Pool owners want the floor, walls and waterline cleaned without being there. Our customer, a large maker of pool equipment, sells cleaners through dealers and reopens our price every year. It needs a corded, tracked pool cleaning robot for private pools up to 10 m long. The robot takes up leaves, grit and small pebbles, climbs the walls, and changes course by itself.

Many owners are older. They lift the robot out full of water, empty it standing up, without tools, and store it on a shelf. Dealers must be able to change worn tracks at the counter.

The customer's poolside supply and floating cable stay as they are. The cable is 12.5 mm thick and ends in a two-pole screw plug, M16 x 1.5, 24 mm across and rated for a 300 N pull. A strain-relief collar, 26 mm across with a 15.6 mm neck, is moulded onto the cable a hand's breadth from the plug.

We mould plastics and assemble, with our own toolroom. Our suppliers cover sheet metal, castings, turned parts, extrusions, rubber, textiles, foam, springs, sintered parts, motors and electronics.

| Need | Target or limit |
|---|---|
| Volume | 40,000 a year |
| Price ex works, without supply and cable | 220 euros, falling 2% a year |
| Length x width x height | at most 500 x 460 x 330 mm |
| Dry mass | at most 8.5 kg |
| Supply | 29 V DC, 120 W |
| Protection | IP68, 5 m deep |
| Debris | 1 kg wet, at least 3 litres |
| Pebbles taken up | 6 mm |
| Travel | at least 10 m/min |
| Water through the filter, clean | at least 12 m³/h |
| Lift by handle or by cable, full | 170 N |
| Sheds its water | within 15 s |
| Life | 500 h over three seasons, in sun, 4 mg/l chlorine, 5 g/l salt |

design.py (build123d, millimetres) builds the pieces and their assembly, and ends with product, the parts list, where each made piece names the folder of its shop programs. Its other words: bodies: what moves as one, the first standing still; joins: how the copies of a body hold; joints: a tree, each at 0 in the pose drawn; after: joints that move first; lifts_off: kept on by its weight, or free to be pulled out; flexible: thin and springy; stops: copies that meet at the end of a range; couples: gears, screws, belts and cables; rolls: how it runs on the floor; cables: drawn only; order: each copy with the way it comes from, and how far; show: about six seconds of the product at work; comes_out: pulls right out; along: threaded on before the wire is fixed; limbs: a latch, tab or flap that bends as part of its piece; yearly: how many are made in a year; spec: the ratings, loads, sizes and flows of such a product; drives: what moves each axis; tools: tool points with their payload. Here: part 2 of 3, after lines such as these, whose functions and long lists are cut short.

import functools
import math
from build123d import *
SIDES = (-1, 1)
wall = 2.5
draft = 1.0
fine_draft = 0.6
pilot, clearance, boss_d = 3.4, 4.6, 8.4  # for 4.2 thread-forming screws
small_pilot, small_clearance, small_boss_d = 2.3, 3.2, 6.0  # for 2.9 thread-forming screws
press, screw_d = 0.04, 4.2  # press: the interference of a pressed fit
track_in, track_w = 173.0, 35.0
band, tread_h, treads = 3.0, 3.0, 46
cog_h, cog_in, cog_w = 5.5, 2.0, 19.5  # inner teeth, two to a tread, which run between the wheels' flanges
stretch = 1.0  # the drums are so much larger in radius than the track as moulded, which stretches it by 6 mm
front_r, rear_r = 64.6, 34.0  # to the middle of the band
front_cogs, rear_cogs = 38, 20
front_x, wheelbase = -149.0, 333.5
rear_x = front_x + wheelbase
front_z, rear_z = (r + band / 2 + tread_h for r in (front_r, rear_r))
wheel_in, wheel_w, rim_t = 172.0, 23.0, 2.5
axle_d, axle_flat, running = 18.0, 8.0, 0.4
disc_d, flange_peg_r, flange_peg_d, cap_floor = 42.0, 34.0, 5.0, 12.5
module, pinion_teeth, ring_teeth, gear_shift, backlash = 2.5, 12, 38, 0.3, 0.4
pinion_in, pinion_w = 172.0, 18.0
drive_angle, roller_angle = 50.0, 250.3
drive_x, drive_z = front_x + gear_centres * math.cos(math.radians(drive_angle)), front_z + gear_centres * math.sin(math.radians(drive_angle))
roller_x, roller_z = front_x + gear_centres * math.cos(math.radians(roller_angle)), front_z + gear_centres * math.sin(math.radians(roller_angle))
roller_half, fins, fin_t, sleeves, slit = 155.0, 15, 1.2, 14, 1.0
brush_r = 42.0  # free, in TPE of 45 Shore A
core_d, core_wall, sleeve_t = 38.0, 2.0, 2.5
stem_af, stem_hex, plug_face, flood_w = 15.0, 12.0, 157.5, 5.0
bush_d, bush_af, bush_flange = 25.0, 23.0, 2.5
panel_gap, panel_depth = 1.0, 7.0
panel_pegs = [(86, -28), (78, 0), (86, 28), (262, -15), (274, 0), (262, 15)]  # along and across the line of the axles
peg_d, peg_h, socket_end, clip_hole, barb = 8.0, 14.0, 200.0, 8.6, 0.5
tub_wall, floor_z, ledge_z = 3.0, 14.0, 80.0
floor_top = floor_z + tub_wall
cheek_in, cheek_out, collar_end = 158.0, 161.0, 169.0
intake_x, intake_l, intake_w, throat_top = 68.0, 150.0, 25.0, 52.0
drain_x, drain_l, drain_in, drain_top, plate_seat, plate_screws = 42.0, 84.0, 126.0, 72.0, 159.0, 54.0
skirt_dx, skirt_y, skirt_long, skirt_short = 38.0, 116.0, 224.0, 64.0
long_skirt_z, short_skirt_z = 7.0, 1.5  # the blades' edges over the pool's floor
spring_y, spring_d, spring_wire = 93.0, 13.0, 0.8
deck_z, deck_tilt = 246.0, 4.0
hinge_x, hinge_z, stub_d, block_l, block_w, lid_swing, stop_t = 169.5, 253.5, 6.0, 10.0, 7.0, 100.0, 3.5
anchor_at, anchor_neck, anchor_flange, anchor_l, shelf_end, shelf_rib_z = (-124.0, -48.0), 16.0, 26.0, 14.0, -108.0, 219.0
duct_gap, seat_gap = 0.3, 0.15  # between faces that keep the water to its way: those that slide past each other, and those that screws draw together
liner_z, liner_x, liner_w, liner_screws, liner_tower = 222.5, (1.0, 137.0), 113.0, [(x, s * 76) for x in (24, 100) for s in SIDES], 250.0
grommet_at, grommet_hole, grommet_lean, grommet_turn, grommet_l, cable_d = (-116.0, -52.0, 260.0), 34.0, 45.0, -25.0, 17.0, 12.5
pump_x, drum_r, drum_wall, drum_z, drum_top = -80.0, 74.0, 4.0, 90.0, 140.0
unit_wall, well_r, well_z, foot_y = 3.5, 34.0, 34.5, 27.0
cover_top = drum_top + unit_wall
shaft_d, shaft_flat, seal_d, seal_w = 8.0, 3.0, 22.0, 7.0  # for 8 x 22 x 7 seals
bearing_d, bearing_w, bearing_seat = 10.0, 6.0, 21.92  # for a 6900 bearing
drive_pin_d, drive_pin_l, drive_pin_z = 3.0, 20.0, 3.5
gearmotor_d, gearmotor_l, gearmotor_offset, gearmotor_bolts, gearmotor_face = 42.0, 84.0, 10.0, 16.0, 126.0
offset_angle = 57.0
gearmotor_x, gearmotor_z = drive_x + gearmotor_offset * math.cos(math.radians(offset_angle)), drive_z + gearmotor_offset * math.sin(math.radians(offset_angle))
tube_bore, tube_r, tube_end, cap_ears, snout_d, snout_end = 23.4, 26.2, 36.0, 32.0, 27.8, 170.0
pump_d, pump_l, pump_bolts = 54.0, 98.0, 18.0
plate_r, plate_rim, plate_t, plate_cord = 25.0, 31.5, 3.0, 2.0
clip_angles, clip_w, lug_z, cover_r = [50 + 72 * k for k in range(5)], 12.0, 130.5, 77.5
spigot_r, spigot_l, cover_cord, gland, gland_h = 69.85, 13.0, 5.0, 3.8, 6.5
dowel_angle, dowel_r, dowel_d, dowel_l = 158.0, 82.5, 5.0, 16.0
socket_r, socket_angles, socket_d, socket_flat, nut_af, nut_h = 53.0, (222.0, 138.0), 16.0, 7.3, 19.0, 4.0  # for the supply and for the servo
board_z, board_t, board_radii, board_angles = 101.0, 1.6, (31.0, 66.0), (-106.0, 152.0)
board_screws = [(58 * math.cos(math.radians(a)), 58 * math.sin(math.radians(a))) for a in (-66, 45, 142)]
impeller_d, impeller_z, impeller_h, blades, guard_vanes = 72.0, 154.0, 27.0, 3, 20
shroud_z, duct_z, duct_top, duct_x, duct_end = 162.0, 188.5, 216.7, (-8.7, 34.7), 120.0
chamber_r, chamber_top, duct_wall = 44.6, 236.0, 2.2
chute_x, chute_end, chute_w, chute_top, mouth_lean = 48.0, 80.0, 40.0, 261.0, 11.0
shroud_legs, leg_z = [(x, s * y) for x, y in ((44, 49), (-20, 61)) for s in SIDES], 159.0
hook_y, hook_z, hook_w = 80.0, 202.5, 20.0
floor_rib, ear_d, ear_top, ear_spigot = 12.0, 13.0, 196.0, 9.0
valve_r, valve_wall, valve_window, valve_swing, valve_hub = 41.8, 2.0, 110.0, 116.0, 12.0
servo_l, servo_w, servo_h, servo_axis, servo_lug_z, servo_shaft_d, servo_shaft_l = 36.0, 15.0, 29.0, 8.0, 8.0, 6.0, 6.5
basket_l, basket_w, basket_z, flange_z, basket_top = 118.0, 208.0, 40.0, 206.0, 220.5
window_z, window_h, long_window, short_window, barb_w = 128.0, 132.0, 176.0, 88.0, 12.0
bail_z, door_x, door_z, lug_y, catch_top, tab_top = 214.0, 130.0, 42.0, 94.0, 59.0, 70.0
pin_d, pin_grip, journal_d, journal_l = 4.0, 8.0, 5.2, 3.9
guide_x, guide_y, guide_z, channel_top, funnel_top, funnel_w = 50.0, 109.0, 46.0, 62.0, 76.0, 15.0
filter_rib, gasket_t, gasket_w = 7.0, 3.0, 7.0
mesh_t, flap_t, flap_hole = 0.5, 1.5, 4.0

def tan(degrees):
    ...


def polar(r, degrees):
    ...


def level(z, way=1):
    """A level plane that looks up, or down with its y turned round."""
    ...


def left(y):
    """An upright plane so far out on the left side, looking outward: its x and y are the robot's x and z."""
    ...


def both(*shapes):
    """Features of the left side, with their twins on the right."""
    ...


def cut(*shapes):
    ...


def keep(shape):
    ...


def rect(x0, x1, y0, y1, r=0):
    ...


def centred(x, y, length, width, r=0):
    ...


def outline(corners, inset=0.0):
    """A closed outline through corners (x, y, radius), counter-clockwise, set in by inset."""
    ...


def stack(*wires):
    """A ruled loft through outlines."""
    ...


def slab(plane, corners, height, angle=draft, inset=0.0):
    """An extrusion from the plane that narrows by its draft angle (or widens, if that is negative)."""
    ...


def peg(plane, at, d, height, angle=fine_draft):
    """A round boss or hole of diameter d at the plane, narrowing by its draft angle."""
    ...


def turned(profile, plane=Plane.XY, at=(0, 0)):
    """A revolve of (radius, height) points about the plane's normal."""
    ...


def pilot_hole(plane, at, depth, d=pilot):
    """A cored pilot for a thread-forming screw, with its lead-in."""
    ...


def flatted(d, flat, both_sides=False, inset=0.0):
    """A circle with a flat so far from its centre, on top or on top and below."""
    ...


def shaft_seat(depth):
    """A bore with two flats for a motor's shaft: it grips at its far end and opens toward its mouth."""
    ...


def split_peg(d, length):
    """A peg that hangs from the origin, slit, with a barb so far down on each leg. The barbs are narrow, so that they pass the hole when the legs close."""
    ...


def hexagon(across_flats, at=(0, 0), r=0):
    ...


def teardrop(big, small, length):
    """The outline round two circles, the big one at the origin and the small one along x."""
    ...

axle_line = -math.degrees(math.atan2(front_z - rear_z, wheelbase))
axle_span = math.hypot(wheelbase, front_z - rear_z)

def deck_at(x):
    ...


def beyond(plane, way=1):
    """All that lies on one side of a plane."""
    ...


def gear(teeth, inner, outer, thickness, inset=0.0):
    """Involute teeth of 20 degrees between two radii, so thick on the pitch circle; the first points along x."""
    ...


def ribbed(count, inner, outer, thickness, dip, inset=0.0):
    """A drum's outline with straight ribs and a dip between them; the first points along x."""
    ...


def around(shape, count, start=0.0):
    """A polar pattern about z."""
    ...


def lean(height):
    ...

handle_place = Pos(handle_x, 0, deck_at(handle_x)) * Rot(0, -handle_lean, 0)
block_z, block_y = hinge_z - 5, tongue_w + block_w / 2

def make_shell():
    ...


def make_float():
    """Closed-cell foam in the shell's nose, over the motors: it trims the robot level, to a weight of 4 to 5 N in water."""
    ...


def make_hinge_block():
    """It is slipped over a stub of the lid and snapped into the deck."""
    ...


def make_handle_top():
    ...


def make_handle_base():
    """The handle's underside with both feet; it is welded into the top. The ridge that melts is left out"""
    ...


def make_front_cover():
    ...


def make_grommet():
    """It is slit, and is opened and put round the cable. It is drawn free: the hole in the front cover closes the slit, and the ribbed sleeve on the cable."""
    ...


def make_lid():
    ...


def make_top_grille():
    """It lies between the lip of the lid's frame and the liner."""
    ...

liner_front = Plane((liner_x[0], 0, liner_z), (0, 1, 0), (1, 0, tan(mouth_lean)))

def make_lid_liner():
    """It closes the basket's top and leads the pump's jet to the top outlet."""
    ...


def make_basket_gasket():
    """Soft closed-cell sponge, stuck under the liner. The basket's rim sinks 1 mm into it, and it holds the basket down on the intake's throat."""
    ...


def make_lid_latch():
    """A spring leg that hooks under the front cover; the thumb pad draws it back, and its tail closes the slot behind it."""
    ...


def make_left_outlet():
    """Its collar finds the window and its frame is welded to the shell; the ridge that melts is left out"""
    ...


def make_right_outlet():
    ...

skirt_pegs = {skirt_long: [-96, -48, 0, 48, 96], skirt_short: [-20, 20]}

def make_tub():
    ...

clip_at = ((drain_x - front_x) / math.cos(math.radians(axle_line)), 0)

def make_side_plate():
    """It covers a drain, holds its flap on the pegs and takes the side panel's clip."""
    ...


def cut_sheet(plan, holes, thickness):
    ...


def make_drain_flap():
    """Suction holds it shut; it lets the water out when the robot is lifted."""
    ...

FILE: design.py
def skirt(length, edge_z):
    """A slit blade beside the intake, buttoned through the floor."""
    with BuildPart() as strip:
        add(slab(Plane.XY, rect(-length / 2, length / 2, -5, 5, 1), -2, 0))
        add(slab(level(-1), rect(-length / 2 + 1, length / 2 - 1, 3.6, 4.8), edge_z + 1 - floor_z, draft))
        cut(*[slab(level(-2.5), centred(16 * k, 4, 1.4, 6), -12, -draft) for k in range(1 - int(length / 32), int(length / 32))])
        add([turned([(0, -1), (2, -1), (2, tub_wall), (2.6, tub_wall), (2.6, tub_wall + 0.5), (1.2, tub_wall + 2.5), (0, tub_wall + 2.5)], at=(u, 0)) for u in skirt_pegs[length]])
    return strip.part


def make_long_skirt():
    """It lies across the travel, and ends high enough for leaves, twigs and pebbles to pass."""
    return skirt(skirt_long, long_skirt_z)


def make_short_skirt():
    return skirt(skirt_short, short_skirt_z)


# ---------------------------------------------------------------- Tracks, wheels and rollers

def on_band(s):
    """The point so far along the middle of the band from its rear end, and the way out of the loop there."""
    wrap = math.acos((front_r - rear_r) / axle_span)
    straight = axle_span * math.sin(wrap)
    half = rear_r * wrap + straight + front_r * (math.pi - wrap)
    s = s * 2 * half % (2 * half)
    flip, s = (-1, 2 * half - s) if s > half else (1, s)
    if s < rear_r * wrap:
        angle, point = s / rear_r, Vector(axle_span, 0) + polar(rear_r, math.degrees(s / rear_r))
    elif s < rear_r * wrap + straight:
        angle, point = wrap, Vector(axle_span, 0) + polar(rear_r, math.degrees(wrap)) + polar(s - rear_r * wrap, math.degrees(wrap) + 90)
    else:
        angle = math.pi - (half - s) / front_r
        point = polar(front_r, math.degrees(angle))
    return Pos(point.X, flip * point.Y) * Rot(0, 0, flip * math.degrees(angle))


def make_track():
    """It is drawn as moulded; the wheels' drums stretch it."""
    tread = lambda z, h, top: level(z) * outline([(0, -4.2), (band / 2 + h, -top), (band / 2 + h, top), (0, 4.2)])
    with BuildPart() as track:
        add(Solid.extrude(Face(teardrop(front_r + band / 2, rear_r + band / 2, axle_span), [teardrop(front_r - band / 2, rear_r - band / 2, axle_span)]), (0, 0, track_w)))
        rib = stack(tread(0, tread_h - 0.05, 1.4), tread(track_w - 4, tread_h - 0.05, 1.4), tread(track_w, 1.2, 2.3))
        cog = slab(level(cog_in), [(-band / 2 - cog_h, -1.2), (0, -2.4), (0, 2.4), (-band / 2 - cog_h, 1.2)], cog_w, 0)
        add([on_band((k + 0.25) / treads) * rib for k in range(treads)] + [on_band((k + 0.5) / 2 / treads) * cog for k in range(2 * treads)])
    return track.part


panel_in = track_in + track_w - panel_depth
clip_z = plate_seat - panel_in
clip_shoulder = clip_z + wall + 0.3


def panel_clip():
    """A hollow post whose slit end snaps through the side plate; the ramps behind its barbs let go under a pull."""
    neck, crest, tip = clip_hole / 2 - 0.1, clip_hole / 2 + barb, clip_z - 4
    post = turned([(2.5, panel_depth - 1), (3, tip), (neck - 0.3, tip), (neck, clip_z - 0.8), (neck, clip_shoulder), (crest + 0.05, clip_shoulder), (crest + 0.55, panel_depth - 1)])
    barbs = turned([(3.5, tip + 0.5), (neck - 0.3, tip + 0.5), (crest, clip_z - 0.8), (crest, clip_z - 0.4), (neck, clip_z + 0.1), (3.5, clip_z + 0.1)]) & slab(level(tip), centred(0, 0, 5, 20), 6, 0)
    return post + barbs - slab(Plane.YZ.offset(-10), [(-1.1, tip - 1), (1.1, tip - 1), (0.8, tip + 22, 0.6), (-0.8, tip + 22, 0.6)], 20, 0)


def make_side_panel():
    rim = lambda z, inset: level(z) * teardrop(front_r - band / 2 - panel_gap - inset, rear_r - band / 2 - panel_gap - inset, axle_span)
    with BuildPart() as panel:
        add(stack(rim(0, 0), rim(panel_depth, 0.15)))
        fillet(panel.faces().sort_by(Axis.Z)[-1].edges(), 2)
        cut(stack(rim(-1, 2.2), rim(panel_depth - wall, 2.35)))
        add(Pos(clip_at) * panel_clip())
        # Pegs that find the tub's sockets
        seat, r = socket_end - panel_in, peg_d / 2 - 0.1
        add([turned([(2.6, panel_depth - 1), (2.75, seat - peg_h), (r - 0.6, seat - peg_h), (r - lean(peg_h - 1.6), seat - peg_h + 1), (r, seat - 0.6), (r, seat), (r + 1, seat), (r + 1.1, panel_depth - 1)], at=at) for at in panel_pegs])
    return panel.part


pitch_r = module * pinion_teeth / 2
tooth = module * (math.pi / 2 + 2 * gear_shift * tan(20))


def pinion_blank():
    """The outer ends of the teeth are chamfered, to find the ring gear."""
    tip = pitch_r + module * (1 + gear_shift)
    teeth = stack(*[level(z) * gear(pinion_teeth, pitch_r - module * (1.25 - gear_shift), tip, tooth - backlash / 4, lean(z)) for z in (0, pinion_w)])
    return teeth - turned([(tip + 1, pinion_w - 2.5), (tip + 1, pinion_w + 1), (tip - 4.5, pinion_w + 1)])


def flange_r(r):
    return r - band / 2 - 0.5


def toothed_drum(cogs, r, root, dip):
    """A drum with its inboard flange. Its ribs end in ramps, which stretch the track as it is pushed on."""
    top = r - band / 2 + stretch
    ribs = stack(*[level(z) * ribbed(cogs, root, top - ramp, 3.2, dip, lean(z)) for z, ramp in ((0, 0), (wheel_w - 4, 0), (wheel_w, 1.8))])
    return ribs + turned([(0, 0), (flange_r(r), 0), (flange_r(r), rim_t - 0.5), (flange_r(r) - 0.5, rim_t), (0, rim_t)])


flange_pegs = [tuple(polar(flange_peg_r, 45 + 90 * k))[:2] for k in range(4)]


def wheel_windows(z):
    return around(slab(level(z - 1), [(19, 0, 11), (36, -18, 3), (43, 0, 30), (36, 18, 3)], 5, 0), 4)


def make_front_wheel():
    """A drum with ribs for the track outside and a ring gear inside, whose teeth are tapered at their open ends."""
    ring_r, web = module * ring_teeth / 2, wheel_w - wall
    with BuildPart() as wheel:
        add(toothed_drum(front_cogs, front_r, ring_r + 7, 2))
        cut(stack(*[level(z) * gear(ring_teeth, ring_r - 1.6, ring_r + module * (1.25 + gear_shift), tooth + backlash, inset) for z, inset in ((-0.5, -0.9), (2, lean(2)), (web, lean(web)))]))
        add(peg(level(web + 1), (0, 0), 24, -web - 1))
        cut(*wheel_windows(web), *[peg(level(web - 1), at, flange_peg_d, 5, 0) for at in flange_pegs],
            turned([(0, -1), (axle_d / 2 + 1.2, -1), (axle_d / 2 + running / 2, 1), (axle_d / 2 + running / 2 - lean(wheel_w), wheel_w + 1), (0, wheel_w + 1)]))
    return wheel.part


def make_front_flange():
    """The front wheel's outer flange. It goes on after the track; four pegs turn it with the wheel, and the disc keeps both on the stub."""
    r, peg_r = flange_r(front_r), (flange_peg_d - running / 2) / 2
    with BuildPart() as flange:
        add(turned([(axle_d / 2 + running, 0), (r - 0.5, 0), (r, 0.5), (r, rim_t), (axle_d / 2 + running, rim_t)]))
        add([*[turned([(0, 1), (peg_r, 1), (peg_r, -wall), (peg_r - 0.6, -wall - 0.8), (0, -wall - 0.8)], at=at) for at in flange_pegs], *around(slab(level(rim_t), rect(disc_d / 2 + 2, 46, -0.8, 0.8), 1.5), 4, 45)])
        cut(*wheel_windows(0))
    return flange.part


stub_l = wheel_in + wheel_w + rim_t + 0.5 - cheek_in


def make_wheel_stub():
    """The front wheel's axle, keyed through the cheek from inside."""
    seat = 6
    with BuildPart() as stub:
        add([peg(Plane.XY, (0, 0), axle_d + 1.6, -2, 0), Solid.extrude(Face(flatted(axle_d - 0.02, axle_flat - 0.02)), (0, 0, seat)), stack(*[level(z) * flatted(axle_d - 0.02, axle_flat - 0.02, inset=lean(z - seat)) for z in (seat, stub_l)])])
        cut(turned([(0, -3), (6.4, -3), (6, stub_l - wall), (3.7, stub_l - wall), (3.6, stub_l - 9), (0, stub_l - 9)]))
        cut(pilot_hole(level(stub_l), (0, 0), -10))
    return stub.part


def make_wheel_disc():
    with BuildPart() as disc:
        add(turned([(clearance / 2, 0), (disc_d / 2, 0), (disc_d / 2, wall - 0.5), (disc_d / 2 - 0.5, wall), (clearance / 2, wall)]))
    return disc.part


stem_l = pinion_in - plug_face


def add_stem():
    """The journal and hexagon that pass through a bush into a roller's plug; the hexagon's end is chamfered."""
    nose = stack(*[level(-stem_l - z) * outline(hexagon(stem_af - 0.15, r=1.5), inset) for z, inset in ((0, 0), (stem_hex - 1.5, lean(stem_hex - 1.5)), (stem_hex, 1))])
    add([peg(Plane.XY, (0, 0), axle_d, -stem_l), nose])
    floor = 3 - stem_l - stem_hex
    cut(turned([(0, 30), (6.6, 30), (6.1, 2.5 - stem_l), (4.9, 2.5 - stem_l), (4.7, floor), (clearance / 2, floor), (clearance / 2, floor - 4), (0, floor - 4)]))


def make_roller_pinion():
    with BuildPart() as pinion:
        add(pinion_blank())
        cut(peg(level(wall), (0, 0), 20.4, pinion_w, -fine_draft))
        add_stem()
    return pinion.part


def make_motor_pinion():
    """The shaft's cross pin lies in its slot and carries the torque."""
    depth, r = pinion_w - 3.5, shaft_d / 2 + 0.02
    with BuildPart() as pinion:
        add(pinion_blank())
        cut(turned([(6.6, -1), (10.4, -1), (10.2, depth), (6.8, depth)]) - slab(level(depth + 1), centred(0, 0, 30, drive_pin_d + 5.4), -depth - 3, fine_draft))
        cut(turned([(0, -1), (r + 1, -1), (r + lean(depth), 0.4), (r, depth), (2.2, depth), (2.2, pinion_w - 2.3), (4.5, pinion_w), (0, pinion_w)]),
            slab(level(depth), centred(0, 0, drive_pin_l + 0.6, drive_pin_d, 0.5), -depth - 1, -fine_draft, lean(depth - drive_pin_z) - 0.02))
    return pinion.part


def make_rear_wheel():
    inner = rear_r - band / 2 - cog_h - 4.6
    with BuildPart() as wheel:
        add(toothed_drum(rear_cogs, rear_r, inner + 2.6, 0))
        cut(peg(level(wall), (0, 0), 2 * inner - 0.6, 30, -fine_draft))
        add([peg(level(1), (0, 0), axle_d, wheel_w - 1), *around(slab(level(1), rect(8, inner + 1, -1.1, 1.1), wheel_w - 4, fine_draft), 6)])
        add_stem()
    return wheel.part


def make_rear_flange():
    """The rear wheel's outer flange. It goes on after the track; its cup enters the hub, and one screw holds it and the wheel to the roller."""
    r, end = flange_r(rear_r), -cap_floor - wall
    with BuildPart() as flange:
        add(turned([(clearance / 2, end), (5.7, end), (6.25, end + 1), (6.45, 0), (r - 0.5, 0), (r, 0.5), (r, rim_t), (4.6, rim_t), (4.3, -cap_floor), (clearance / 2, -cap_floor)]))
        cut(*around(peg(level(-1), (15, 0), 6, 5, 0), 6, 30))
    return flange.part


def make_bush():
    """Water is its lubricant; its flats keep it from turning, and a pinion or the track keeps it in."""
    length = collar_end - cheek_in
    with BuildPart() as bush:
        add([peg(Plane.XY, (0, 0), bush_d + 5, bush_flange, 0), stack(*[level(-z) * flatted(bush_d, bush_af / 2, True, lean(z) - press / 2) for z in (0, length)])])
        r = axle_d / 2 + running / 2
        cut(turned([(0, bush_flange), (r + 0.5, bush_flange), (r, bush_flange - 0.5), (r - lean(length + 2), -length), (0, -length)]))
    return bush.part


def core_outline():
    """The roller core's section: a tube with three keys outside and three inside."""
    with BuildSketch(mode=Mode.PRIVATE) as section:
        Circle(core_d / 2)
        Circle(core_d / 2 - core_wall, mode=Mode.SUBTRACT)
        with PolarLocations(core_d / 2, 3):
            Rectangle(1.4, 5)
        with PolarLocations(core_d / 2 - core_wall, 3, 60):
            Rectangle(3, 2)
    return section.sketch


def make_roller_core():
    with BuildPart() as core:
        extrude(core_outline(), amount=roller_half, both=True)
    return core.part


def flood_notches():
    return around(slab(level(-24), rect(11.4, 24, -flood_w / 2, flood_w / 2, 1), 25, fine_draft), 3)


def make_roller_plug():
    """The core's keys turn it and the bushes keep it in; its press only holds it for fitting. Three notches flood the core and drain it."""
    flange, r = plug_face - roller_half, core_d / 2 - core_wall + press
    with BuildPart() as plug:
        add(turned([(0, 0), (21, 0), (21, -flange), (r, -flange), (r, -flange - 3), (r - 0.2, -20), (r - 0.8, -21), (r - 3, -21), (r - 3.2, -flange), (10.6, -flange), (10.4, -stem_hex - wall), (boss_d / 2, -stem_hex - wall), (boss_d / 2 - 0.2, -26), (0, -26)]))
        socket = stack(*[level(z) * outline(hexagon(stem_af, r=1), inset) for z, inset in ((0.2, -1), (-1, lean(2)), (-stem_hex, lean(stem_hex + 1)))])
        cut(socket, pilot_hole(level(-stem_hex), (0, 0), -15), *flood_notches(), *around(slab(level(-flange), rect(r - 1.7, r + 2, -1.05, 1.05), -20, -fine_draft), 3, 60))
    return plug.part


sleeve_l = 2 * roller_half / sleeves


def make_brush_sleeve():
    """A short ring of thin fins, stretched over the core. The hubs of a roller's rings butt, and their fins stand a slit apart."""
    r = core_d / 2 + sleeve_t
    with BuildPart() as sleeve:
        with BuildSketch():
            Circle(r)
            Circle(core_d / 2 - 0.4, mode=Mode.SUBTRACT)
            with PolarLocations(core_d / 2, 3):
                Rectangle(1.5, 5.1, mode=Mode.SUBTRACT)
        extrude(amount=sleeve_l)
        fin = [(r - 1, -fin_t * 0.7), (brush_r, -fin_t * 0.5), (brush_r, fin_t * 0.5), (r - 1, fin_t * 0.7)]
        add(around(slab(Plane.XY, fin, sleeve_l - slit, fine_draft), fins))
    return sleeve.part


# ---------------------------------------------------------------- Sealed motor unit and pump, about the pump's axis

tube_at = (gearmotor_x - pump_x, gearmotor_z)
ears = [(tube_at[0] + s * cap_ears, tube_at[1]) for s in SIDES]
output_at = (drive_x - gearmotor_x, drive_z - gearmotor_z)
gearmotor_screws = [tuple(polar(gearmotor_bolts, offset_angle + a))[:2] for a in (-90, 0, 90)]
seal_z = snout_end - gearmotor_face - seal_w
bearing_z = seal_z - 2 - bearing_w
nose_top = cover_top + 8.5
socket_places = [Pos(polar(socket_r, a) + Vector(0, 0, cover_top)) * Rot(0, 0, a - 90) for a in socket_angles]
dowel_ear = rect(cover_r - 3, dowel_r + 5.5, -5.5, 5.5, 2)


def sealed_screw_hole(plane, at, thickness):
    """A clearance hole with a seat for an O-ring 4 x 1 under the screw's head."""
    return turned([(0, 0.5), (3.25, 0.5), (3.25, -0.8), (2.15, -0.8), (2.15, -thickness - 0.5), (0, -thickness - 0.5)], plane, at)


def tube_room():
    depth = gearmotor_face - tube_end - 3
    return turned([(0, 1), (tube_bore + 1.9, 1), (tube_bore + 1.9, 0), (tube_bore + 1.4, -0.5), (tube_bore + 1.4, -3.2), (tube_bore, -3.2), (tube_bore - lean(depth), -depth), (0, -depth)], left(gearmotor_face), tube_at)


def over_tube():
    """What lies above the side tube's axis, as wide as the tube."""
    return slab(level(gearmotor_z), centred(tube_at[0], -80, 2 * tube_r - 0.2, 120), 45, -draft)


def rim_pockets():
    """They core out the wall where it is thick, between the side tube and the rim."""
    return [Rot(0, 0, 209.5 + 7.2 * k) * slab(level(drum_top), rect(drum_r - 7, spigot_r + gland - 0.1, -3.5, 3.5, 1), gearmotor_z + 2 - drum_top, fine_draft) for k in range(7)]


def make_motor_housing():
    """Its rim holds the cover's O-ring, takes the clips under it, and has an ear for the cover's dowel."""
    bore, floor, seat = drum_r - drum_wall, drum_z + unit_wall, spigot_r + gland
    with BuildPart() as housing:
        add(turned([(0, well_z), (well_r - 0.6, well_z), (well_r, drum_z), (drum_r - 0.5, drum_z), (drum_r, lug_z), (cover_r - 0.1, lug_z), (cover_r, drum_top), (0, drum_top)]))
        add(turned([(0, 0), (tube_r + 1.2, 0), (tube_r + 1.2, -7), (tube_r, -9), (tube_r, tube_end - gearmotor_face + 1), (tube_r - 1, tube_end - gearmotor_face), (0, tube_end - gearmotor_face)], left(gearmotor_face), tube_at))
        add(peg(level(drum_top), (0, 0), 2 * cover_r + 0.2, gearmotor_z - drum_top, -fine_draft) & over_tube())
        add([*[peg(left(gearmotor_face), at, boss_d, -14, 0) for at in ears], slab(left(gearmotor_face), centred(*tube_at, 2 * cap_ears, 3), -14, 0),
             Rot(0, 0, dowel_angle) * slab(level(drum_top), dowel_ear, -unit_wall),
             *[peg(level(well_z + 1), (0, y), d, floor_top - well_z - 1) for y, d in ((-foot_y, boss_d + 0.4), (0, 6), (foot_y, boss_d + 0.4))]])
        cut(turned([(0, well_z + unit_wall), (well_r - unit_wall - 0.6, well_z + unit_wall), (well_r - unit_wall, floor), (bore - 0.5, floor), (bore, drum_top - spigot_l - 0.5), (bore, drum_top - gland_h), (seat, drum_top - gland_h),
                    (seat, drum_top - 1.6), (seat + 1.1, drum_top), (0, drum_top)]), tube_room(), *rim_pockets())
        add([peg(level(floor - 1), at, small_boss_d + 0.2, board_z - floor + 1) for at in board_screws])
        cut(*[pilot_hole(left(gearmotor_face), at, -15) for at in ears], *[pilot_hole(level(floor_top), (0, s * foot_y), 16) for s in SIDES], *[pilot_hole(level(board_z), at, -8.6, small_pilot) for at in board_screws],
            Rot(0, 0, dowel_angle) * slab(level(drum_top + 1), centred(dowel_r, 0, dowel_d + 1, dowel_d + 0.1, 2.4), -6, 0))
    return housing.part


def plate_keys(play):
    return around(slab(level(drum_top), rect(plate_r - 1.2 - play, plate_r + 1, -2.5 - play, 2.5 + play), 1.7 + play, 0), 2)


def make_motor_cover():
    """Its dowel finds the housing's ear before the spigot enters, and so clocks the ducts. Each socket's hole has a flat."""
    low, groove = drum_top - spigot_l, cover_top - 0.75 * plate_cord
    with BuildPart() as cover:
        add(turned([(plate_r + 0.3, drum_top), (spigot_r - 2.9, drum_top), (spigot_r - 2.7, low), (spigot_r - 1.2, low), (spigot_r - 0.08, low + 3), (spigot_r, drum_top - gland_h), (spigot_r, drum_top), (cover_r, drum_top), (cover_r, cover_top),
                    (plate_r + 1.35 * plate_cord, cover_top), (plate_r + 1.35 * plate_cord, groove), (plate_r + 0.3, groove)]))
        add([*[peg(level(cover_top - 1), at, boss_d + 0.4, leg_z - cover_top + 1) for at in shroud_legs], *plate_keys(0),
             *[Rot(0, 0, a) * slab(level(cover_top - 1), rect(cover_r - 3, cover_r - 1.5, -clip_w / 2, clip_w / 2), 1.6, 0) for a in clip_angles],
             *[Rot(0, 0, a) * stop for a in clip_angles for stop in both(slab(level(cover_top - 1), rect(cover_r - 7, cover_r - 1.5, clip_w / 2 + 0.3, clip_w / 2 + 2.3), 3.5))],
             *[Rot(0, 0, a) * slab(level(cover_top - 1), rect(plate_rim + 2, 66, -1.1, 1.1), 5) for a in (0, 36, 72, 90, 180, 270, 288, 324)],
             *around(slab(level(cover_top - 1), rect(plate_rim + 1, plate_rim + 6, -1.1, 1.1), shroud_z - cover_top + 0.5), guard_vanes),
             Rot(0, 0, dowel_angle) * slab(level(drum_top), dowel_ear, unit_wall),
             turned([(0, 1), (dowel_d / 2, 1), (dowel_d / 2 - lean(dowel_l), 2 - dowel_l), (1.2, -dowel_l), (0, -dowel_l)], level(drum_top), tuple(polar(dowel_r, dowel_angle)))])
        hole = Solid.extrude(Face(level(-5) * flatted(socket_d + 0.2, socket_flat + 0.1)), (0, 0, 6)) + peg(level(-1.2), (0, 0), socket_d + 3.8, 2, 0)
        cut(*[pilot_hole(level(leg_z), at, -14.5) for at in shroud_legs], *[place * hole for place in socket_places])
    return cover.part


def make_cooling_plate():
    """The pump motor is screwed to it, metal on metal, and the pump's inflow washes its top. It carries the shaft's seal; the cover lies between its rim and the motor."""
    floor, rim_top = drum_top + plate_t, cover_top + wall
    with BuildPart() as plate:
        add(turned([(8, drum_top + 1.6), (10.05, drum_top + 1.6), (10.05, drum_top), (plate_r - 0.4, drum_top), (plate_r, drum_top + 0.4), (plate_r, cover_top), (plate_rim, cover_top), (plate_rim, rim_top), (plate_r - 2.3, rim_top), (plate_r - wall, floor),
                    (13.5, floor), (13.3, nose_top), (seal_d / 2 + 0.5, nose_top), (seal_d / 2, nose_top - 0.6), (seal_d / 2, nose_top - seal_w), (8, nose_top - seal_w)]))
        cut(*[sealed_screw_hole(level(floor), (0, s * pump_bolts), plate_t) for s in SIDES], *plate_keys(0.1))
    return plate.part


def make_cover_clip():
    """Its origin lies on the cover's edge; x points outward and y upward."""
    low, high = lug_z - drum_top, unit_wall
    profile = [(-3.1, low - 2), (2.3, low - 2, 1.5), (2.3, high + 2.6, 1.5), (-6.4, high + 2.6), (-6.4, high + 1), (-4.8, high), (-3.05, high), (-3.05, high + 0.65), (0.1, high + 0.65), (0.1, low), (-3.1, low)]
    with BuildPart() as clip:
        add([slab(Plane.XY, profile, way * clip_w / 2, fine_draft) for way in SIDES])
    return clip.part


def make_drive_cap():
    """Its origin lies on the gearmotor's axis, at its face. The bearing's seat is bored; the bearing is pressed in by its outer ring, and the seal goes in last."""
    length, r = snout_end - gearmotor_face, seal_d / 2
    with BuildPart() as cap:
        with BuildSketch():
            Circle(tube_r + 1.2)
            SlotCenterToCenter(2 * cap_ears, 9.6)
        extrude(amount=unit_wall, taper=draft)
        add([peg(level(1), output_at, snout_d, length - 1), turned([(gearmotor_d / 2 + 0.05, 1), (gearmotor_d / 2 + 0.15, -6), (tube_bore - 0.8, -6), (tube_bore - 0.2, -4.5), (tube_bore - 0.2, 1)])])
        cut(turned([(0, -7), (r + 0.5, -7), (r + 0.1, bearing_z), (bearing_seat / 2, bearing_z + 0.5), (bearing_seat / 2, seal_z - 2), (9.6, seal_z - 2), (9.6, seal_z), (r, seal_z), (r, length - 0.5), (r + 0.5, length), (0, length)], at=output_at),
            *[sealed_screw_hole(level(unit_wall), at, unit_wall) for at in gearmotor_screws], *[peg(level(-1), (s * cap_ears, 0), clearance, 6, 0) for s in SIDES])
    return cap.part


def board_corners():
    return [polar(r, a) for r in board_radii for a in (board_angles[0], sum(board_angles) / 2, board_angles[1])]


def make_control_board():
    a, b, c, d, e, f = board_corners()
    with BuildPart() as board:
        with BuildSketch():
            with BuildLine():
                ThreePointArc(a, b, c)
                Line(c, f)
                ThreePointArc(f, e, d)
                Line(d, a)
            make_face()
            with Locations(*board_screws):
                Circle(small_clearance / 2, mode=Mode.SUBTRACT)
        extrude(amount=board_t)
    return board.part


blade_span, blade_low, blade_rise, blade_t, hub_r = 100.0, 11.0, 10.5, 2.6, 8.0


def blade_section(angle, r0, r1, z0, z1):
    return Wire.make_polygon([polar(r, angle) + Vector(0, 0, z) for r, z in ((r0, z0), (r1, z0), (r1, z1), (r0, z1))])


def make_impeller():
    middle, taper = blade_low + blade_rise / 2, tan(1.5)
    with BuildPart() as impeller:
        add(turned([(0, 0), (hub_r - middle * taper, 0), (hub_r, middle), (hub_r - 9 * taper, impeller_h - 1), (hub_r - 1.2, impeller_h), (0, impeller_h)]))
        blade = Solid.make_loft([blade_section(blade_span * k / 8, hub_r - 1.5, impeller_d / 2, (z := blade_low + blade_rise * k / 8) - blade_t / 2, z + blade_t / 2) for k in range(9)])
        add(around(blade, blades))
        cut(shaft_seat(impeller_h - 3), peg(level(impeller_h - 4), (0, 0), 4.3, 5, 0))
    return impeller.part


def duct_plan(tip, mouth):
    half = [(-24, -37), (duct_x[0], -62), (duct_x[0], -tip), (duct_x[1], -tip), (duct_x[1], -chute_w), (mouth, -chute_w)]
    return half + [(x, -y) for x, y in half[::-1]]


def under_duct(rise):
    """All that lies below the duct's floor, which climbs to the lid."""
    x = chute_x - rise * 0.4
    return slab(left(200), [(-120, 100), (x + 80, 100), (x + 80, duct_z + rise + 80), (x, duct_z + rise, 12 - rise), (-120, duct_z + rise)], -400, 0)


def duct_body(inset, past=0.0):
    """The valve's chamber with both side arms and the chute; past carries the open ends further."""
    base = level(duct_z - 2)
    roof = Plane((chute_end - 7, 0, chute_top - inset * 1.15), (1, 0, tan(30)), (-tan(30), 0, 1))
    chute = slab(base, rect(0, chute_end + past + 1, -chute_w + 0.3, chute_w - 0.3), 100, fine_draft, inset) - beyond(roof)
    # The chute's walls run on to the chamber and part it from the arms
    arms = slab(base, duct_plan(duct_end + past, chute_x), duct_top - duct_z + 2 - inset, fine_draft, inset) - slab(base, rect(17.5, 90, 3 - chute_w - inset, chute_w + inset - 3), 50, -fine_draft)
    return peg(base, (0, 0), 2 * (chamber_r - inset), chamber_top - duct_z + 2 - inset) + arms + chute


hooks = [Pos(duct_x[1], s * hook_y) for s in SIDES]


def hook_windows():
    return [place * slab(level(duct_z - 1), rect(-0.1, 1.7, -hook_w / 2 - 0.3, hook_w / 2 + 0.3), hook_z - duct_z + 1, fine_draft) for place in hooks]


leg_places = [Pos(x, y) * Rot(0, 0, math.degrees(math.atan2(y, x))) for x, y in shroud_legs]  # x points away from the pump's axis


def floor_ribs():
    """A rib under the floor's edge, and a web from each leg to the throat: they keep the floor flat under the pump's pressure. The ducts' ends stay open underneath, and trap no air."""
    top, depth = level(duct_z + 36), -38 - floor_rib
    outer, inner = duct_plan(duct_end - 1.5, chute_end - 3), duct_plan(duct_end + 6, chute_end + 6)
    edge = (slab(top, outer, depth, fine_draft, -0.1) - slab(top, inner, depth, -fine_draft, 2.55)) & (under_duct(1) - under_duct(-floor_rib))
    return [*edge.solids(), *[place * slab(level(duct_z + 1), rect(-30, 0, -0.95, 0.95), -floor_rib - 1, fine_draft) for place in leg_places]]

def make_pump_shroud():
    r, floor = impeller_d / 2 + 0.8, duct_z + wall
    with BuildPart() as shroud:
        add(slab(level(duct_z - 1), duct_plan(duct_end - 1.5, chute_end - 1.5), 50, 0, -1.5) & (under_duct(wall) - under_duct(0)))
        add([peg(level(duct_z), (0, 0), 2 * chamber_r + 1, wall, 0) & beyond(Plane.YZ, -1), peg(level(floor), (0, 0), 2 * r + 5.4, shroud_z - floor), peg(level(floor), (0, 0), 2 * (valve_r - valve_wall - 0.6), 3.5),
             *[peg(level(floor), at, 14, leg_z - floor) for at in shroud_legs],
             *[place * slab(level(duct_z), rect(-2, 6.5, -hook_w / 2 - 3, hook_w / 2 + 3, 1.5), wall, 0) for place in hooks],
             *both(slab(level(duct_z), rect(-22, duct_x[0], -68, -42), wall, 0), slab(level(duct_z), rect(duct_x[1], 44, -55.5, -chute_w), wall, 0))])
        add(floor_ribs())
        cut(turned([(0, shroud_z), (r + 1.6, shroud_z), (r, shroud_z + 3), (r + 0.3, floor + 4), (0, floor + 4)]),
            *[turned([(0, -1), (clearance / 2, -1), (clearance / 2, wall), (4.5, wall), (4.8, floor - leg_z), (0, floor - leg_z)], level(leg_z), at) for at in shroud_legs])
        # Two clips with thumb tabs keep the impeller cover on the shroud while their screws are out
        hook = [(1.2, floor - 1), (4.1, floor - 1), (3.6, hook_z + 26), (2, hook_z + 26), (1.7, hook_z + 4.5), (0.15, hook_z + 0.8), (0.15, hook_z), (1.2, hook_z)]
        add([place * (slab(left(hook_w), hook, -2 * hook_w, 0) & slab(level(floor - 1), rect(-2, 8, -hook_w / 2, hook_w / 2), 40, fine_draft)) for place in hooks])
        cut(*hook_windows())
    return shroud.part


valve_z, valve_top = duct_z + wall + 0.4, chamber_top - duct_wall - 0.8
servo_z, servo_screws = chamber_top + 0.5, [(0, -servo_axis - 4.5), (0, servo_l - servo_axis + 4.5)]
hub_floor = servo_z - servo_shaft_l - wall


def cover_ears():
    """Each ear lies on a leg of the shroud, and its spigot finds the leg's well. A long screw holds both pieces to the motor unit, against the pump's pressure."""
    foot, r = duct_z + wall, ear_spigot / 2
    boss = turned([(0, -wall), (r - 0.6, -wall), (r, 1 - wall), (r, 0), (ear_d / 2, 0), (ear_d / 2, wall), (r, wall), (r - 0.1, ear_top - foot), (0, ear_top - foot)], level(foot))
    ear = boss + slab(level(foot), rect(-20, 0, -5, 5), wall, 0) + slab(level(foot), rect(-20, 0, -0.9, 0.9), ear_top - foot, fine_draft) - peg(level(ear_top + 1), (0, 0), clearance, -10, 0)
    return [place * ear - duct_body(1) for place in leg_places]


def make_impeller_cover():
    with BuildPart() as cover:
        add(duct_body(0))
        add([place * slab(level(duct_z), rect(-2, 1.4, -hook_w / 2 - 1, hook_w / 2 + 1), hook_z - duct_z - 0.05, fine_draft) for place in hooks])
        cut(duct_body(duct_wall, 6))
        # Bars in the chute keep fingers from the impeller
        add([slab(level(chute_top), centred(chute_end - 16, 12.6 * k, 16, 2.6), -60, fine_draft) & duct_body(1) for k in range(-2, 3)])
        add([peg(level(chamber_top - 1), at, small_boss_d + 0.2, servo_z + servo_lug_z - chamber_top + 1) for at in servo_screws])
        cut(under_duct(wall), Pos(-pump_x, 0) * beyond(liner_front.offset(-duct_gap)), peg(level(valve_top), (0, 0), valve_hub + 0.4, 10, 0),
            *[pilot_hole(level(servo_z + servo_lug_z), at, -8.6, small_pilot) for at in servo_screws])
        add(cover_ears())
    return cover.part


def valve_body(inset):
    return peg(level(valve_z), (0, 0), 2 * (valve_r - inset), valve_top - valve_z - inset, 0.8)


def valve_opening():
    return slab(level(valve_z - 1), [(0, 0), *[tuple(polar(valve_r + 8, valve_window * k / 4))[:2] for k in range(-2, 3)]], valve_top - valve_wall - valve_z + 1)


def make_steering_valve():
    """A bell over the impeller, which the servo turns while the pump runs; the pressure in it has no moment about its axis.

    In the middle of its swing its window looks only into the chute, and at each end only into a side arm.
    Half way it feeds both: the top jet then holds the robot on a wall, and the side jet moves it along the waterline.
    """
    with BuildPart() as valve:
        add(valve_body(0))
        cut(valve_body(valve_wall), valve_opening())
        add(turned([(0, hub_floor), (valve_hub / 2 - 1, hub_floor), (valve_hub / 2 - 0.8, valve_top - 1), (valve_hub / 2, valve_top - 1), (valve_hub / 2, chamber_top - 0.5), (valve_hub / 2 - 0.5, chamber_top), (0, chamber_top)]))
        cut(Solid.extrude(Face(level(hub_floor + wall) * flatted(servo_shaft_d + 0.04, 2.42, True)), (0, 0, 10)), peg(level(hub_floor - 1), (0, 0), small_clearance, 5, 0))
    return valve.part


# ---------------------------------------------------------------- Filter basket, about the intake's centre

def basket_wall(z, size):
    """How far the basket's outer face lies from its centre at that height."""
    return size / 2 - (basket_top - z) * tan(draft)


def basket_body(inset):
    return slab(level(basket_top + inset), centred(0, 0, basket_l, basket_w, 5), basket_z - basket_top - 2 * inset, draft, inset - inset * tan(draft))


def window_plane(angle):
    """The outer face of one wall at its window's centre, looking inward."""
    size = basket_w if angle % 180 else basket_l
    return Rot(0, 0, angle) * Plane((basket_wall(window_z, size), 0, window_z), (0, -1, 0), (-1, 0, tan(draft))).location


windows = [(long_window, window_plane(a)) for a in (0, 180)] + [(short_window, window_plane(a)) for a in (90, 270)]
door_pin = (door_x - intake_x, door_z)


def basket_holes():
    """Along x for the bail's pins, along y for the door's."""
    return peg(Plane.YZ.offset(basket_l / 2 - 4), (0, bail_z), pin_d, 8, 0), peg(left(lug_y - 5), door_pin, pin_d, 7, 0)


def make_basket_frame():
    with BuildPart() as frame:
        add([basket_body(0) - beyond(level(flange_z + 1)), slab(level(flange_z), centred(0, 0, 2 * basket_wall(flange_z, basket_l), 2 * basket_wall(flange_z, basket_w), 5), basket_top - flange_z, fine_draft)])
        rim = centred(0, 0, basket_l + 16, basket_w + 16, 8)
        add(stack(level(flange_z - 0.4) * outline(rim, 9), level(flange_z) * outline(rim), level(flange_z + wall) * outline(rim, 0.05)))
        front = -basket_wall(catch_top, basket_l)
        add([*both(slab(left(lug_y - 4), rect(door_pin[0] - 7.5, door_pin[0] + 4.5, door_z - 4, door_z + 8, 3.5), 4, fine_draft) - slab(left(120), rect(0, door_pin[0] - 4.6, 0, basket_z), -60, 0)),
             *[peg(Plane.YZ.offset(s * (basket_l / 2 - 1)), (0, bail_z), 8, s * 2, 0) for s in SIDES],
             *both(*[slab(left(basket_w / 2 - 4), centred(s * guide_x, (guide_z + flange_z + 1) / 2, 2.6, flange_z + 1 - guide_z), guide_y - basket_w / 2 + 4, fine_draft) for s in SIDES]),
             slab(left(6), [(front + 1, catch_top - 4), (front + 1, catch_top), (front - 1.4, catch_top), (front - 1.4, catch_top - 1)], -12, 0)])
        # The guide ribs' lower ends slope in, to find their channels
        slope = [(-guide_y - 1, guide_z - 1), (5.6 - guide_y, guide_z - 1), (-guide_y - 1, guide_z + 9)]
        cut(*both(*[slab(Plane.YZ.offset(s * guide_x - 1.6), slope, 3.2, 0) for s in SIDES]))
        bail_hole, door_hole = basket_holes()
        cut(basket_body(wall), *[slab(Plane(place * Pos(0, 0, wall / 2) * Rot(draft, 0, 0)).offset(-wall), centred(0, 0, width, window_h, 4), 2 * wall, 0) for width, place in windows], *around(bail_hole, 2), *both(door_hole))
    return frame.part


def barb_notches(width):
    """The flange is notched over each barb."""
    return around(Compound(both(slab(level(-0.05), rect(width / 2 - 0.1, width / 2 + 4, (window_h / 2 - barb_w) / 2, (window_h / 2 + barb_w) / 2), wall + 2, -2))), 2)


def filter_frame(width, columns):
    """It snaps into a window from inside, and the flow presses it on its flange; its mesh lies on the inner face, and deep ribs outside carry the load of a clogged one."""
    pitch, half = (width - 7) / columns, (window_h - 7) / 2
    with BuildPart() as frame:
        add([slab(Plane.XY, centred(0, 0, width - 0.2, window_h - 0.2, 4), wall, 0), slab(level(wall), centred(0, 0, width + 5, window_h + 5, 5), 1.5, 0)])
        cut(*[slab(level(-0.5), centred((k - (columns - 1) / 2) * pitch, s * half / 2, pitch - 2.6, half - 2.6, 2), 5, 2) for k in range(columns) for s in SIDES])
        back = [(-half - 2, 0.5), (-half - 2, 0), (5 - half, -filter_rib), (half - 5, -filter_rib), (half + 2, 0), (half + 2, 0.5)]
        rib = slab(level(0.5), centred(0, 0, 2.6, window_h), -filter_rib - 1) & slab(Plane.YZ.offset(-2), back, 4, 0)
        add([Pos((k - columns / 2) * pitch, 0) * rib for k in range(1, columns)])
        edge = width / 2
        profile = [(edge - 2.5, 0.5), (edge - 2.4, -2.2), (edge - 0.4, -2.2), (edge + barb, -0.6), (edge + barb, 0.5)]
        add([twin for tooth in both(slab(left((window_h / 2 - barb_w) / 2), profile, barb_w, 0)) for twin in around(tooth, 2)])
        cut(*barb_notches(width))
    return frame.part


def mesh_plan(width):
    return centred(0, 0, width - 0.6, window_h + 2, 4)


def make_long_filter_frame():
    return filter_frame(long_window, 5)


def make_short_filter_frame():
    return filter_frame(short_window, 3)


def make_long_mesh():
    return cut_sheet(mesh_plan(long_window), [], mesh_t)


def make_short_mesh():
    return cut_sheet(mesh_plan(short_window), [], mesh_t)


inlet_flap_plan, inlet_pegs = centred(-3.5, 0, 45, intake_l + 10, 4), [(-20, y) for y in (-55, 0, 55)]
chimney, button_z = rect(-28, 21, -84, 84, 5), throat_top + wall + flap_t
door_l, door_w = basket_wall(basket_z, basket_l), basket_wall(basket_z, basket_w)


def door_holes():
    return peg(left(lug_y - 0.2), door_pin, journal_d + 0.3, 5, 0), slab(Plane.YZ.offset(-door_l + 0.5), rect(-7, 7, catch_top - 5, catch_top + 0.1), -5, 0)


def button_windows():
    """Under each end of the cross heads that the inlet flap is buttoned over."""
    return [slab(level(throat_top - 1), centred(x + s * 2.5, y, 2, 2.8), button_z - throat_top + 1, 0) for x, y in inlet_pegs for s in SIDES]


def make_basket_door():
    """The basket's bottom, with the chimney that sits on the intake's throat and a spring tab, free of the rim, for the catch."""
    low = basket_z - wall
    with BuildPart() as door:
        add(slab(level(low), rect(-door_l - wall, door_l, -door_w - wall, door_w + wall, 4.2), wall + 3.5, -draft))
        cut(slab(level(basket_z), rect(-door_l - 0.3, door_l + 9, -door_w - 0.3, door_w + 0.3, 2), 5, -draft), *both(slab(level(low - 1), rect(door_l - 3, door_l + 9, -lug_y - 0.3, -lug_y + 4.3), 9, 0)),
            slab(level(basket_z), rect(-door_l - 4, -door_l, -14, 14), 5, -draft))
        add([slab(level(basket_z - 1), chimney, throat_top + wall - basket_z + 1), *[peg(level(throat_top + 1), at, flap_hole, button_z - throat_top + 0.8) for at in inlet_pegs],
             *[slab(level(button_z), centred(*at, 6.6, 2.4), 1.8, 8) for at in inlet_pegs],
             slab(level(low + 1), rect(-door_l - 2.45, -door_l - 0.35, -12, 12), tab_top - low - 1, fine_draft),
             *both(slab(left(lug_y + 0.4), [(door_l - 6, low), (door_pin[0] + 4.5, low, 4), (door_pin[0] + 4.5, door_z + 4.5, 4), (door_l + 2.2, door_z + 4.5, 2), (door_l + 2.2, basket_z - 0.1), (door_l - 6, basket_z - 0.1)], 3, 0))])
        pin_hole, catch_window = door_holes()
        cut(slab(level(low - 1), chimney, throat_top - low + 1, draft, 2.4), slab(level(throat_top - 1), centred(0, 0, intake_w - 1, intake_l - 1, 2), 5, 0), *both(pin_hole), catch_window, *button_windows())
    return door.part


def make_inlet_flap():
    return cut_sheet(inlet_flap_plan, inlet_pegs, flap_t)


bail_in, bail_t, bail_h = basket_l / 2 + 1.3, 3.6, 10.6


def make_bail():
    """Its origin lies on its pivots' axis."""
    reach = basket_w / 2 + 1.5
    with BuildPart() as bail:
        add([slab(Plane.XY, rect(-bail_in - bail_t, bail_in + bail_t, -20, reach + 4, 9), way * bail_h / 2) for way in SIDES])
        cut(*[slab(Plane.XY, rect(-bail_in, bail_in, -30, reach, 5.5), way * bail_h, -draft) for way in SIDES])
        keep(slab(Plane.YZ.offset(-80), rect(-bail_h / 2 - 0.1, 130, -bail_h / 2 - 0.1, bail_h / 2 + 0.1, bail_h / 2), 160, 0))
        cut(peg(Plane.YZ.offset(-80), (0, 0), journal_d + 0.3, 160, 0))
    return bail.part


def make_hinge_pin():
    with BuildPart() as pin:
        add([turned([(0, 1.5), (3.5, 1.5), (4, 1), (4, 0), (journal_d / 2, 0), (journal_d / 2, -journal_l), (0, -journal_l)]), split_peg(pin_d, pin_grip)])
        cut(slab(left(5), rect(-0.6, 0.6, -journal_l - 1, -1.5, 0.5), -10, 0))
    return pin.part


def make_basket_spring():
    with BuildPart() as spring:
        with BuildSketch():
            Circle(spring_d / 2)
            Circle(spring_d / 2 - spring_wire, mode=Mode.SUBTRACT)
        extrude(amount=basket_z - wall - floor_top)
    return spring.part


# ---------------------------------------------------------------- Bought parts

def pan_screw(d, length, head_d, head_h, point):
    with BuildPart() as screw:
        add(turned([(0, -length), (d * (0.1 if point > 1 else 0.39), -length), (d / 2, point - length), (d / 2, 0), (head_d / 2, 0), (head_d / 2, head_h * 0.5), (head_d * 0.44, head_h * 0.8), (head_d * 0.31, head_h), (0, head_h)]))
        cut(*around(slab(level(head_h), centred(0, 0, d, d * 0.22), -head_h * 0.5, 0), 4)[:2])
    return screw.part


def make_screw():
    return pan_screw(screw_d, 16, 8, 3.49, 3.36)


def make_short_screw():
    return pan_screw(screw_d, 13, 8, 3.49, 3.36)


def make_long_screw():
    return pan_screw(screw_d, 50, 8, 3.49, 3.36)


def make_small_screw():
    return pan_screw(2.9, 9.5, 5.5, 2.41, 2.32)


def make_motor_screw():
    return pan_screw(4, 10, 8, 3.1, 0.48)


def make_valve_screw():
    return pan_screw(3, 8, 5.6, 2.4, 0.36)


def make_drive_pin():
    r, end = drive_pin_d / 2, drive_pin_l
    with BuildPart() as pin:
        add(turned([(0, 0), (r - 0.3, 0), (r, 0.3), (r, end - 0.3), (r - 0.3, end), (0, end)]))
    return pin.part


def make_pinion_screw():
    with BuildPart() as screw:
        add(turned([(0, -10), (1.6, -10), (2, -9.6), (2, -2.48), (4.48, 0), (0, 0)]))
        cut(slab(Plane.XY, hexagon(2.5), -1.8, 0))
    return screw.part


def o_ring(bore, cord):
    with BuildPart() as ring:
        Torus((bore + cord) / 2, cord / 2)
    return ring.part


def ring(bore, outside, width):
    with BuildPart() as part:
        with BuildSketch():
            Circle(outside / 2)
            Circle(bore / 2, mode=Mode.SUBTRACT)
        extrude(amount=width)
    return part.part


def make_lip_seal():
    """It is drawn as fitted; free, its rubber rim is 0.2 larger and its lips are narrower than the shaft"""
    r = seal_d / 2
    with BuildPart() as seal:
        add(turned([(r, 0), (r, seal_w), (r - 1.5, seal_w), (r - 1.5, 1.5), (shaft_d / 2 + 2, 1.5), (shaft_d / 2 + 1.5, 5.5), (shaft_d / 2, 5.5), (shaft_d / 2, 4), (shaft_d / 2 + 0.5, 0)]))
    return seal.part


drive_shaft_l = pinion_in + pinion_w - 3.5 - gearmotor_face
pump_shaft_l = impeller_z + impeller_h - 3 - drum_top
drive_tap_l, pump_tap_l = 8.5, 11.0
gearmotor_tabs = [(s * 7, 12) for s in SIDES]
pump_tabs = [tuple(polar(pump_d / 2 + 1.6, a))[:2] for a in (35, 55)]


def shaft_end(length, tap_l):
    """The profile of a motor shaft's chamfered end, with its M4 thread."""
    return [(shaft_d / 2, length - 0.5), (shaft_d / 2 - 0.5, length), (2, length), (2, length - tap_l), (0, length - tap_l)]


def make_gearmotor_shaft():
    """It is stepped, so that the seal's land passes the bearing without touching; the bearing is a sliding fit, fixed by retaining compound."""
    r, step = bearing_d / 2 - 0.01, bearing_z + bearing_w
    with BuildPart() as shaft:
        add(turned([(0, -19.9), (r, -19.9), (r, step), (shaft_d / 2, step + 1.5), *shaft_end(drive_shaft_l, drive_tap_l)]))
        cut(peg(Plane.YZ.offset(-5), (0, pinion_in - gearmotor_face + drive_pin_z), drive_pin_d - 0.02, 10, 0))
    return shaft.part


def make_pump_shaft():
    with BuildPart() as shaft:
        add(turned([(0, -79.9), (shaft_d / 2, -79.9), *shaft_end(pump_shaft_l, pump_tap_l)]))
        cut(*both(slab(level(impeller_z - drum_top), rect(-5, 5, shaft_flat, 6), impeller_h, 0)))
    return shaft.part


def make_gearmotor():
    with BuildPart() as case:
        r = gearmotor_d / 2
        add([turned([(0, 0), (r, 0), (r, -27), (r - 0.5, -27), (r - 0.5, 1 - gearmotor_l), (r - 1.5, -gearmotor_l), (0, -gearmotor_l)]), peg(Plane.XY, output_at, 16, 4, 0),
             *[slab(level(-gearmotor_l), centred(*at, 2.8, 0.8), -2, 0) for at in gearmotor_tabs]])
        cut(peg(level(5), output_at, bearing_d + 0.02, -25, 0), *[peg(Plane.XY, at, 4, -9, 0) for at in gearmotor_screws])
    return case.part


def make_pump_motor():
    with BuildPart() as case:
        r = pump_d / 2
        add([turned([(0, 1.5), (10, 1.5), (10, 0), (r, 0), (r, -8), (r - 0.5, -8), (r - 0.5, 16 - pump_l), (r, 16 - pump_l), (r, 1 - pump_l), (r - 1, -pump_l), (0, -pump_l)]),
             *[Rot(0, 0, a) * slab(level(8 - pump_l), rect(r - 1, r + 2.6, -2, 2), 6, 0) for a in (35, 55)]])
        cut(peg(level(2), (0, 0), shaft_d + 0.04, -82, 0), *[peg(Plane.XY, (0, s * pump_bolts), 4, -9, 0) for s in SIDES])
    return case.part


def make_servo():
    """Its origin lies on the output's axis, at its face; it hangs upside down by two lugs."""
    with BuildPart() as case:
        add([slab(Plane.XY, rect(-servo_w / 2, servo_w / 2, -servo_axis, servo_l - servo_axis, 1.5), servo_h, 0),
             slab(level(servo_lug_z), rect(-servo_w / 2 + 1, servo_w / 2 - 1, servo_screws[0][1] - 3.5, servo_screws[1][1] + 3.5, 1.5), wall, 0)])
        cut(peg(Plane.XY, (0, 0), servo_shaft_d + 0.04, 12, 0), *[peg(level(servo_lug_z), at, small_clearance, wall, 0) for at in servo_screws])
    return case.part


def make_servo_output():
    r = servo_shaft_d / 2
    with BuildPart() as shaft:
        add(turned([(0, 11.9), (r, 11.9), (r, 0.4 - servo_shaft_l), (r - 0.4, -servo_shaft_l), (1.5, -servo_shaft_l), (1.5, 7 - servo_shaft_l), (0, 7 - servo_shaft_l)]))
        cut(*both(slab(level(-0.2), rect(-5, 5, 2.4, 6), -servo_shaft_l, 0)))
    return shaft.part


def bulkhead_socket(mating_d, pins):
    """Its M16 shank has a flat, which keeps it from turning."""
    r = socket_d / 2
    with BuildPart() as socket:
        add(turned([(0, -11), (r, -11), (r, 0), (12, 0), (12, 3), (mating_d / 2, 3), (mating_d / 2, 13), (0, 13)]))
        add([peg(level(-11), (x, 0), 1.6, -2, 0) for x in pins])
        cut(slab(level(-1.2), rect(-r, r, socket_flat, r + 1), -11, 0))
    return socket.part


power_pins, servo_pins, servo_plug_d = (-3.5, 3.5), (-3.5, 0, 3.5), 12.0


def make_power_socket():
    return bulkhead_socket(socket_d, power_pins)


def make_servo_socket():
    return bulkhead_socket(servo_plug_d, servo_pins)


def make_socket_nut():
    with BuildPart() as nut:
        with BuildSketch():
            RegularPolygon(nut_af / 2, 6, major_radius=False)
            Circle(socket_d / 2, mode=Mode.SUBTRACT)
        extrude(amount=nut_h)
    return nut.part


plug_l, servo_plug_l = 22.0, 36.0


def make_cable_plug():
    r = socket_d / 2
    with BuildPart() as plug:
        add(turned([(r, 0), (11, 0), (11, 13), (9, 14), (8, plug_l), (0, plug_l), (0, 10.5), (r, 10.5)]))
        add(around(slab(level(1), rect(10, 12, -1, 1), 11, 0), 6))
    return plug.part


def make_servo_plug():
    r = servo_plug_d / 2
    with BuildPart() as plug:
        add(turned([(r, 0), (7.25, 0), (7.25, 13), (5.5, 14), (5.5, 26), (3.5, servo_plug_l), (0, servo_plug_l), (0, 10.5), (r, 10.5)]))
    return plug.part


def make_cable_anchor():
    """A collar that is moulded onto the cable's jacket, a hand's breadth from the plug. Its origin lies on the face that bears under the deck."""
    r, neck = cable_d / 2, anchor_neck / 2 - 0.2
    with BuildPart() as anchor:
        add(turned([(r, -anchor_l), (r + 1.2, -anchor_l), (neck + 1, -5), (anchor_flange / 2, -4), (anchor_flange / 2, 0), (neck, 0), (neck, 4), (r + 1, 5), (r, 5)]))
    return anchor.part


# ---------------------------------------------------------------- Assembly

def outboard(x, y, z, side, turn=0.0):
    """A place on one side with its z pointing outward, and its x so many degrees above the rearward direction."""
    return Plane((x, side * y, z), (math.cos(math.radians(turn)), 0, math.sin(math.radians(turn))), (0, side, 0)).location


def upright(x, y, z, side):
    return outboard(x, y, z, side, 90 + 90 * side)


def meshed(angle):
    """How a pinion at that angle from the front axle is turned to mesh with the ring gear."""
    return angle + (axle_line - angle) * ring_teeth / pinion_teeth


def from_below(x, y, z):
    return Pos(x, y, z) * Rot(180, 0, 0)


unit, basket = Pos(pump_x, 0, 0), Pos(intake_x, 0, 0)
cap = outboard(gearmotor_x, gearmotor_face, gearmotor_z, -1)
drive_shaft = outboard(drive_x, gearmotor_face, drive_z, -1, meshed(drive_angle))
rollers = [(roller_x, roller_z, meshed(roller_angle)), (rear_x, rear_z, axle_line)]
sealed_heads = [cap * Pos(*at, unit_wall) for at in gearmotor_screws] + [unit * Pos(0, s * pump_bolts, drum_top + plate_t) for s in SIDES]
sockets = socket, servo_socket = [unit * place for place in socket_places]
servo = unit * Pos(0, 0, servo_z)
anchor = Pos(*anchor_at, deck_at(anchor_at[0])) * Rot(0, -deck_tilt, 0) * Pos(0, 0, -wall)
grommet = Pos(grommet_at) * Rot(0, 0, grommet_turn)
drive_tabs = [(cap * Pos(*at, -gearmotor_l - 2)).position for at in gearmotor_tabs]

if __name__ == "__main__":
    track, side_panel, front_wheel, rear_wheel, roller_pinion = make_track(), make_side_panel(), make_front_wheel(), make_rear_wheel(), make_roller_pinion()
    wheel_stub, wheel_disc, bush, roller_core, roller_plug, brush_sleeve = make_wheel_stub(), make_wheel_disc(), make_bush(), make_roller_core(), make_roller_plug(), make_brush_sleeve()
    side_plate, drain_flap, long_skirt, short_skirt, basket_spring = make_side_plate(), make_drain_flap(), make_long_skirt(), make_short_skirt(), make_basket_spring()
    hinge_block, cover_clip, hinge_pin, lip_seal = make_hinge_block(), make_cover_clip(), make_hinge_pin(), make_lip_seal()
    long_frame, short_frame, long_mesh, short_mesh = make_long_filter_frame(), make_short_filter_frame(), make_long_mesh(), make_short_mesh()
    screw, short_screw, small_screw, motor_screw, screw_seal = make_screw(), make_short_screw(), make_small_screw(), make_motor_screw(), o_ring(4, 1)
    front_flange, rear_flange, long_screw, socket_seal, socket_nut = make_front_flange(), make_rear_flange(), make_long_screw(), o_ring(socket_d, 1.5), make_socket_nut()
    assembly = Compound(children=[
        Location() * make_tub(),  # Chassis tub-1
        Location() * make_shell(),  # Shell-1
        handle_place * make_handle_top(),  # Handle top-1
        handle_place * make_handle_base(),  # Handle base-1
        Location() * make_front_cover(),  # Front cover-1
        grommet * make_grommet(),  # Grommet-1
        Location() * make_left_outlet(),  # Left outlet-1
        Location() * make_right_outlet(),  # Right outlet-1
        Location() * make_lid(),  # Lid-1
        Location() * make_lid_liner(),  # Lid liner-1
        basket * Pos(0, 0, liner_z - gasket_t) * make_basket_gasket(),  # Basket gasket-1
        Location() * make_lid_latch(),  # Lid latch-1
        Location() * make_top_grille(),  # Top grille-1
        Location() * make_float(),  # Float-1
        *[upright(hinge_x, block_y + 0.5, hinge_z, s) * hinge_block for s in SIDES],  # Hinge block
        *[outboard(front_x, track_in, front_z, s, axle_line) * track for s in SIDES],  # Track
        *[outboard(front_x, panel_in, front_z, s, axle_line) * side_panel for s in SIDES],  # Side panel
        *[outboard(front_x, wheel_in, front_z, s, axle_line) * front_wheel for s in SIDES],  # Front wheel
        *[outboard(front_x, wheel_in + wheel_w, front_z, s, axle_line) * front_flange for s in SIDES],  # Front flange
        *[upright(front_x, cheek_in, front_z, s) * wheel_stub for s in SIDES],  # Wheel stub
        *[upright(front_x, cheek_in + stub_l, front_z, s) * wheel_disc for s in SIDES],  # Wheel disc
        *[outboard(rear_x, wheel_in, rear_z, s, axle_line) * rear_wheel for s in SIDES],  # Rear wheel
        *[outboard(rear_x, wheel_in + wheel_w, rear_z, s, axle_line) * rear_flange for s in SIDES],  # Rear flange
        *[outboard(roller_x, pinion_in, roller_z, s, meshed(roller_angle)) * roller_pinion for s in SIDES],  # Roller pinion
        *[upright(x, collar_end, z, s) * bush for x, z, _ in rollers for s in SIDES],  # Bush
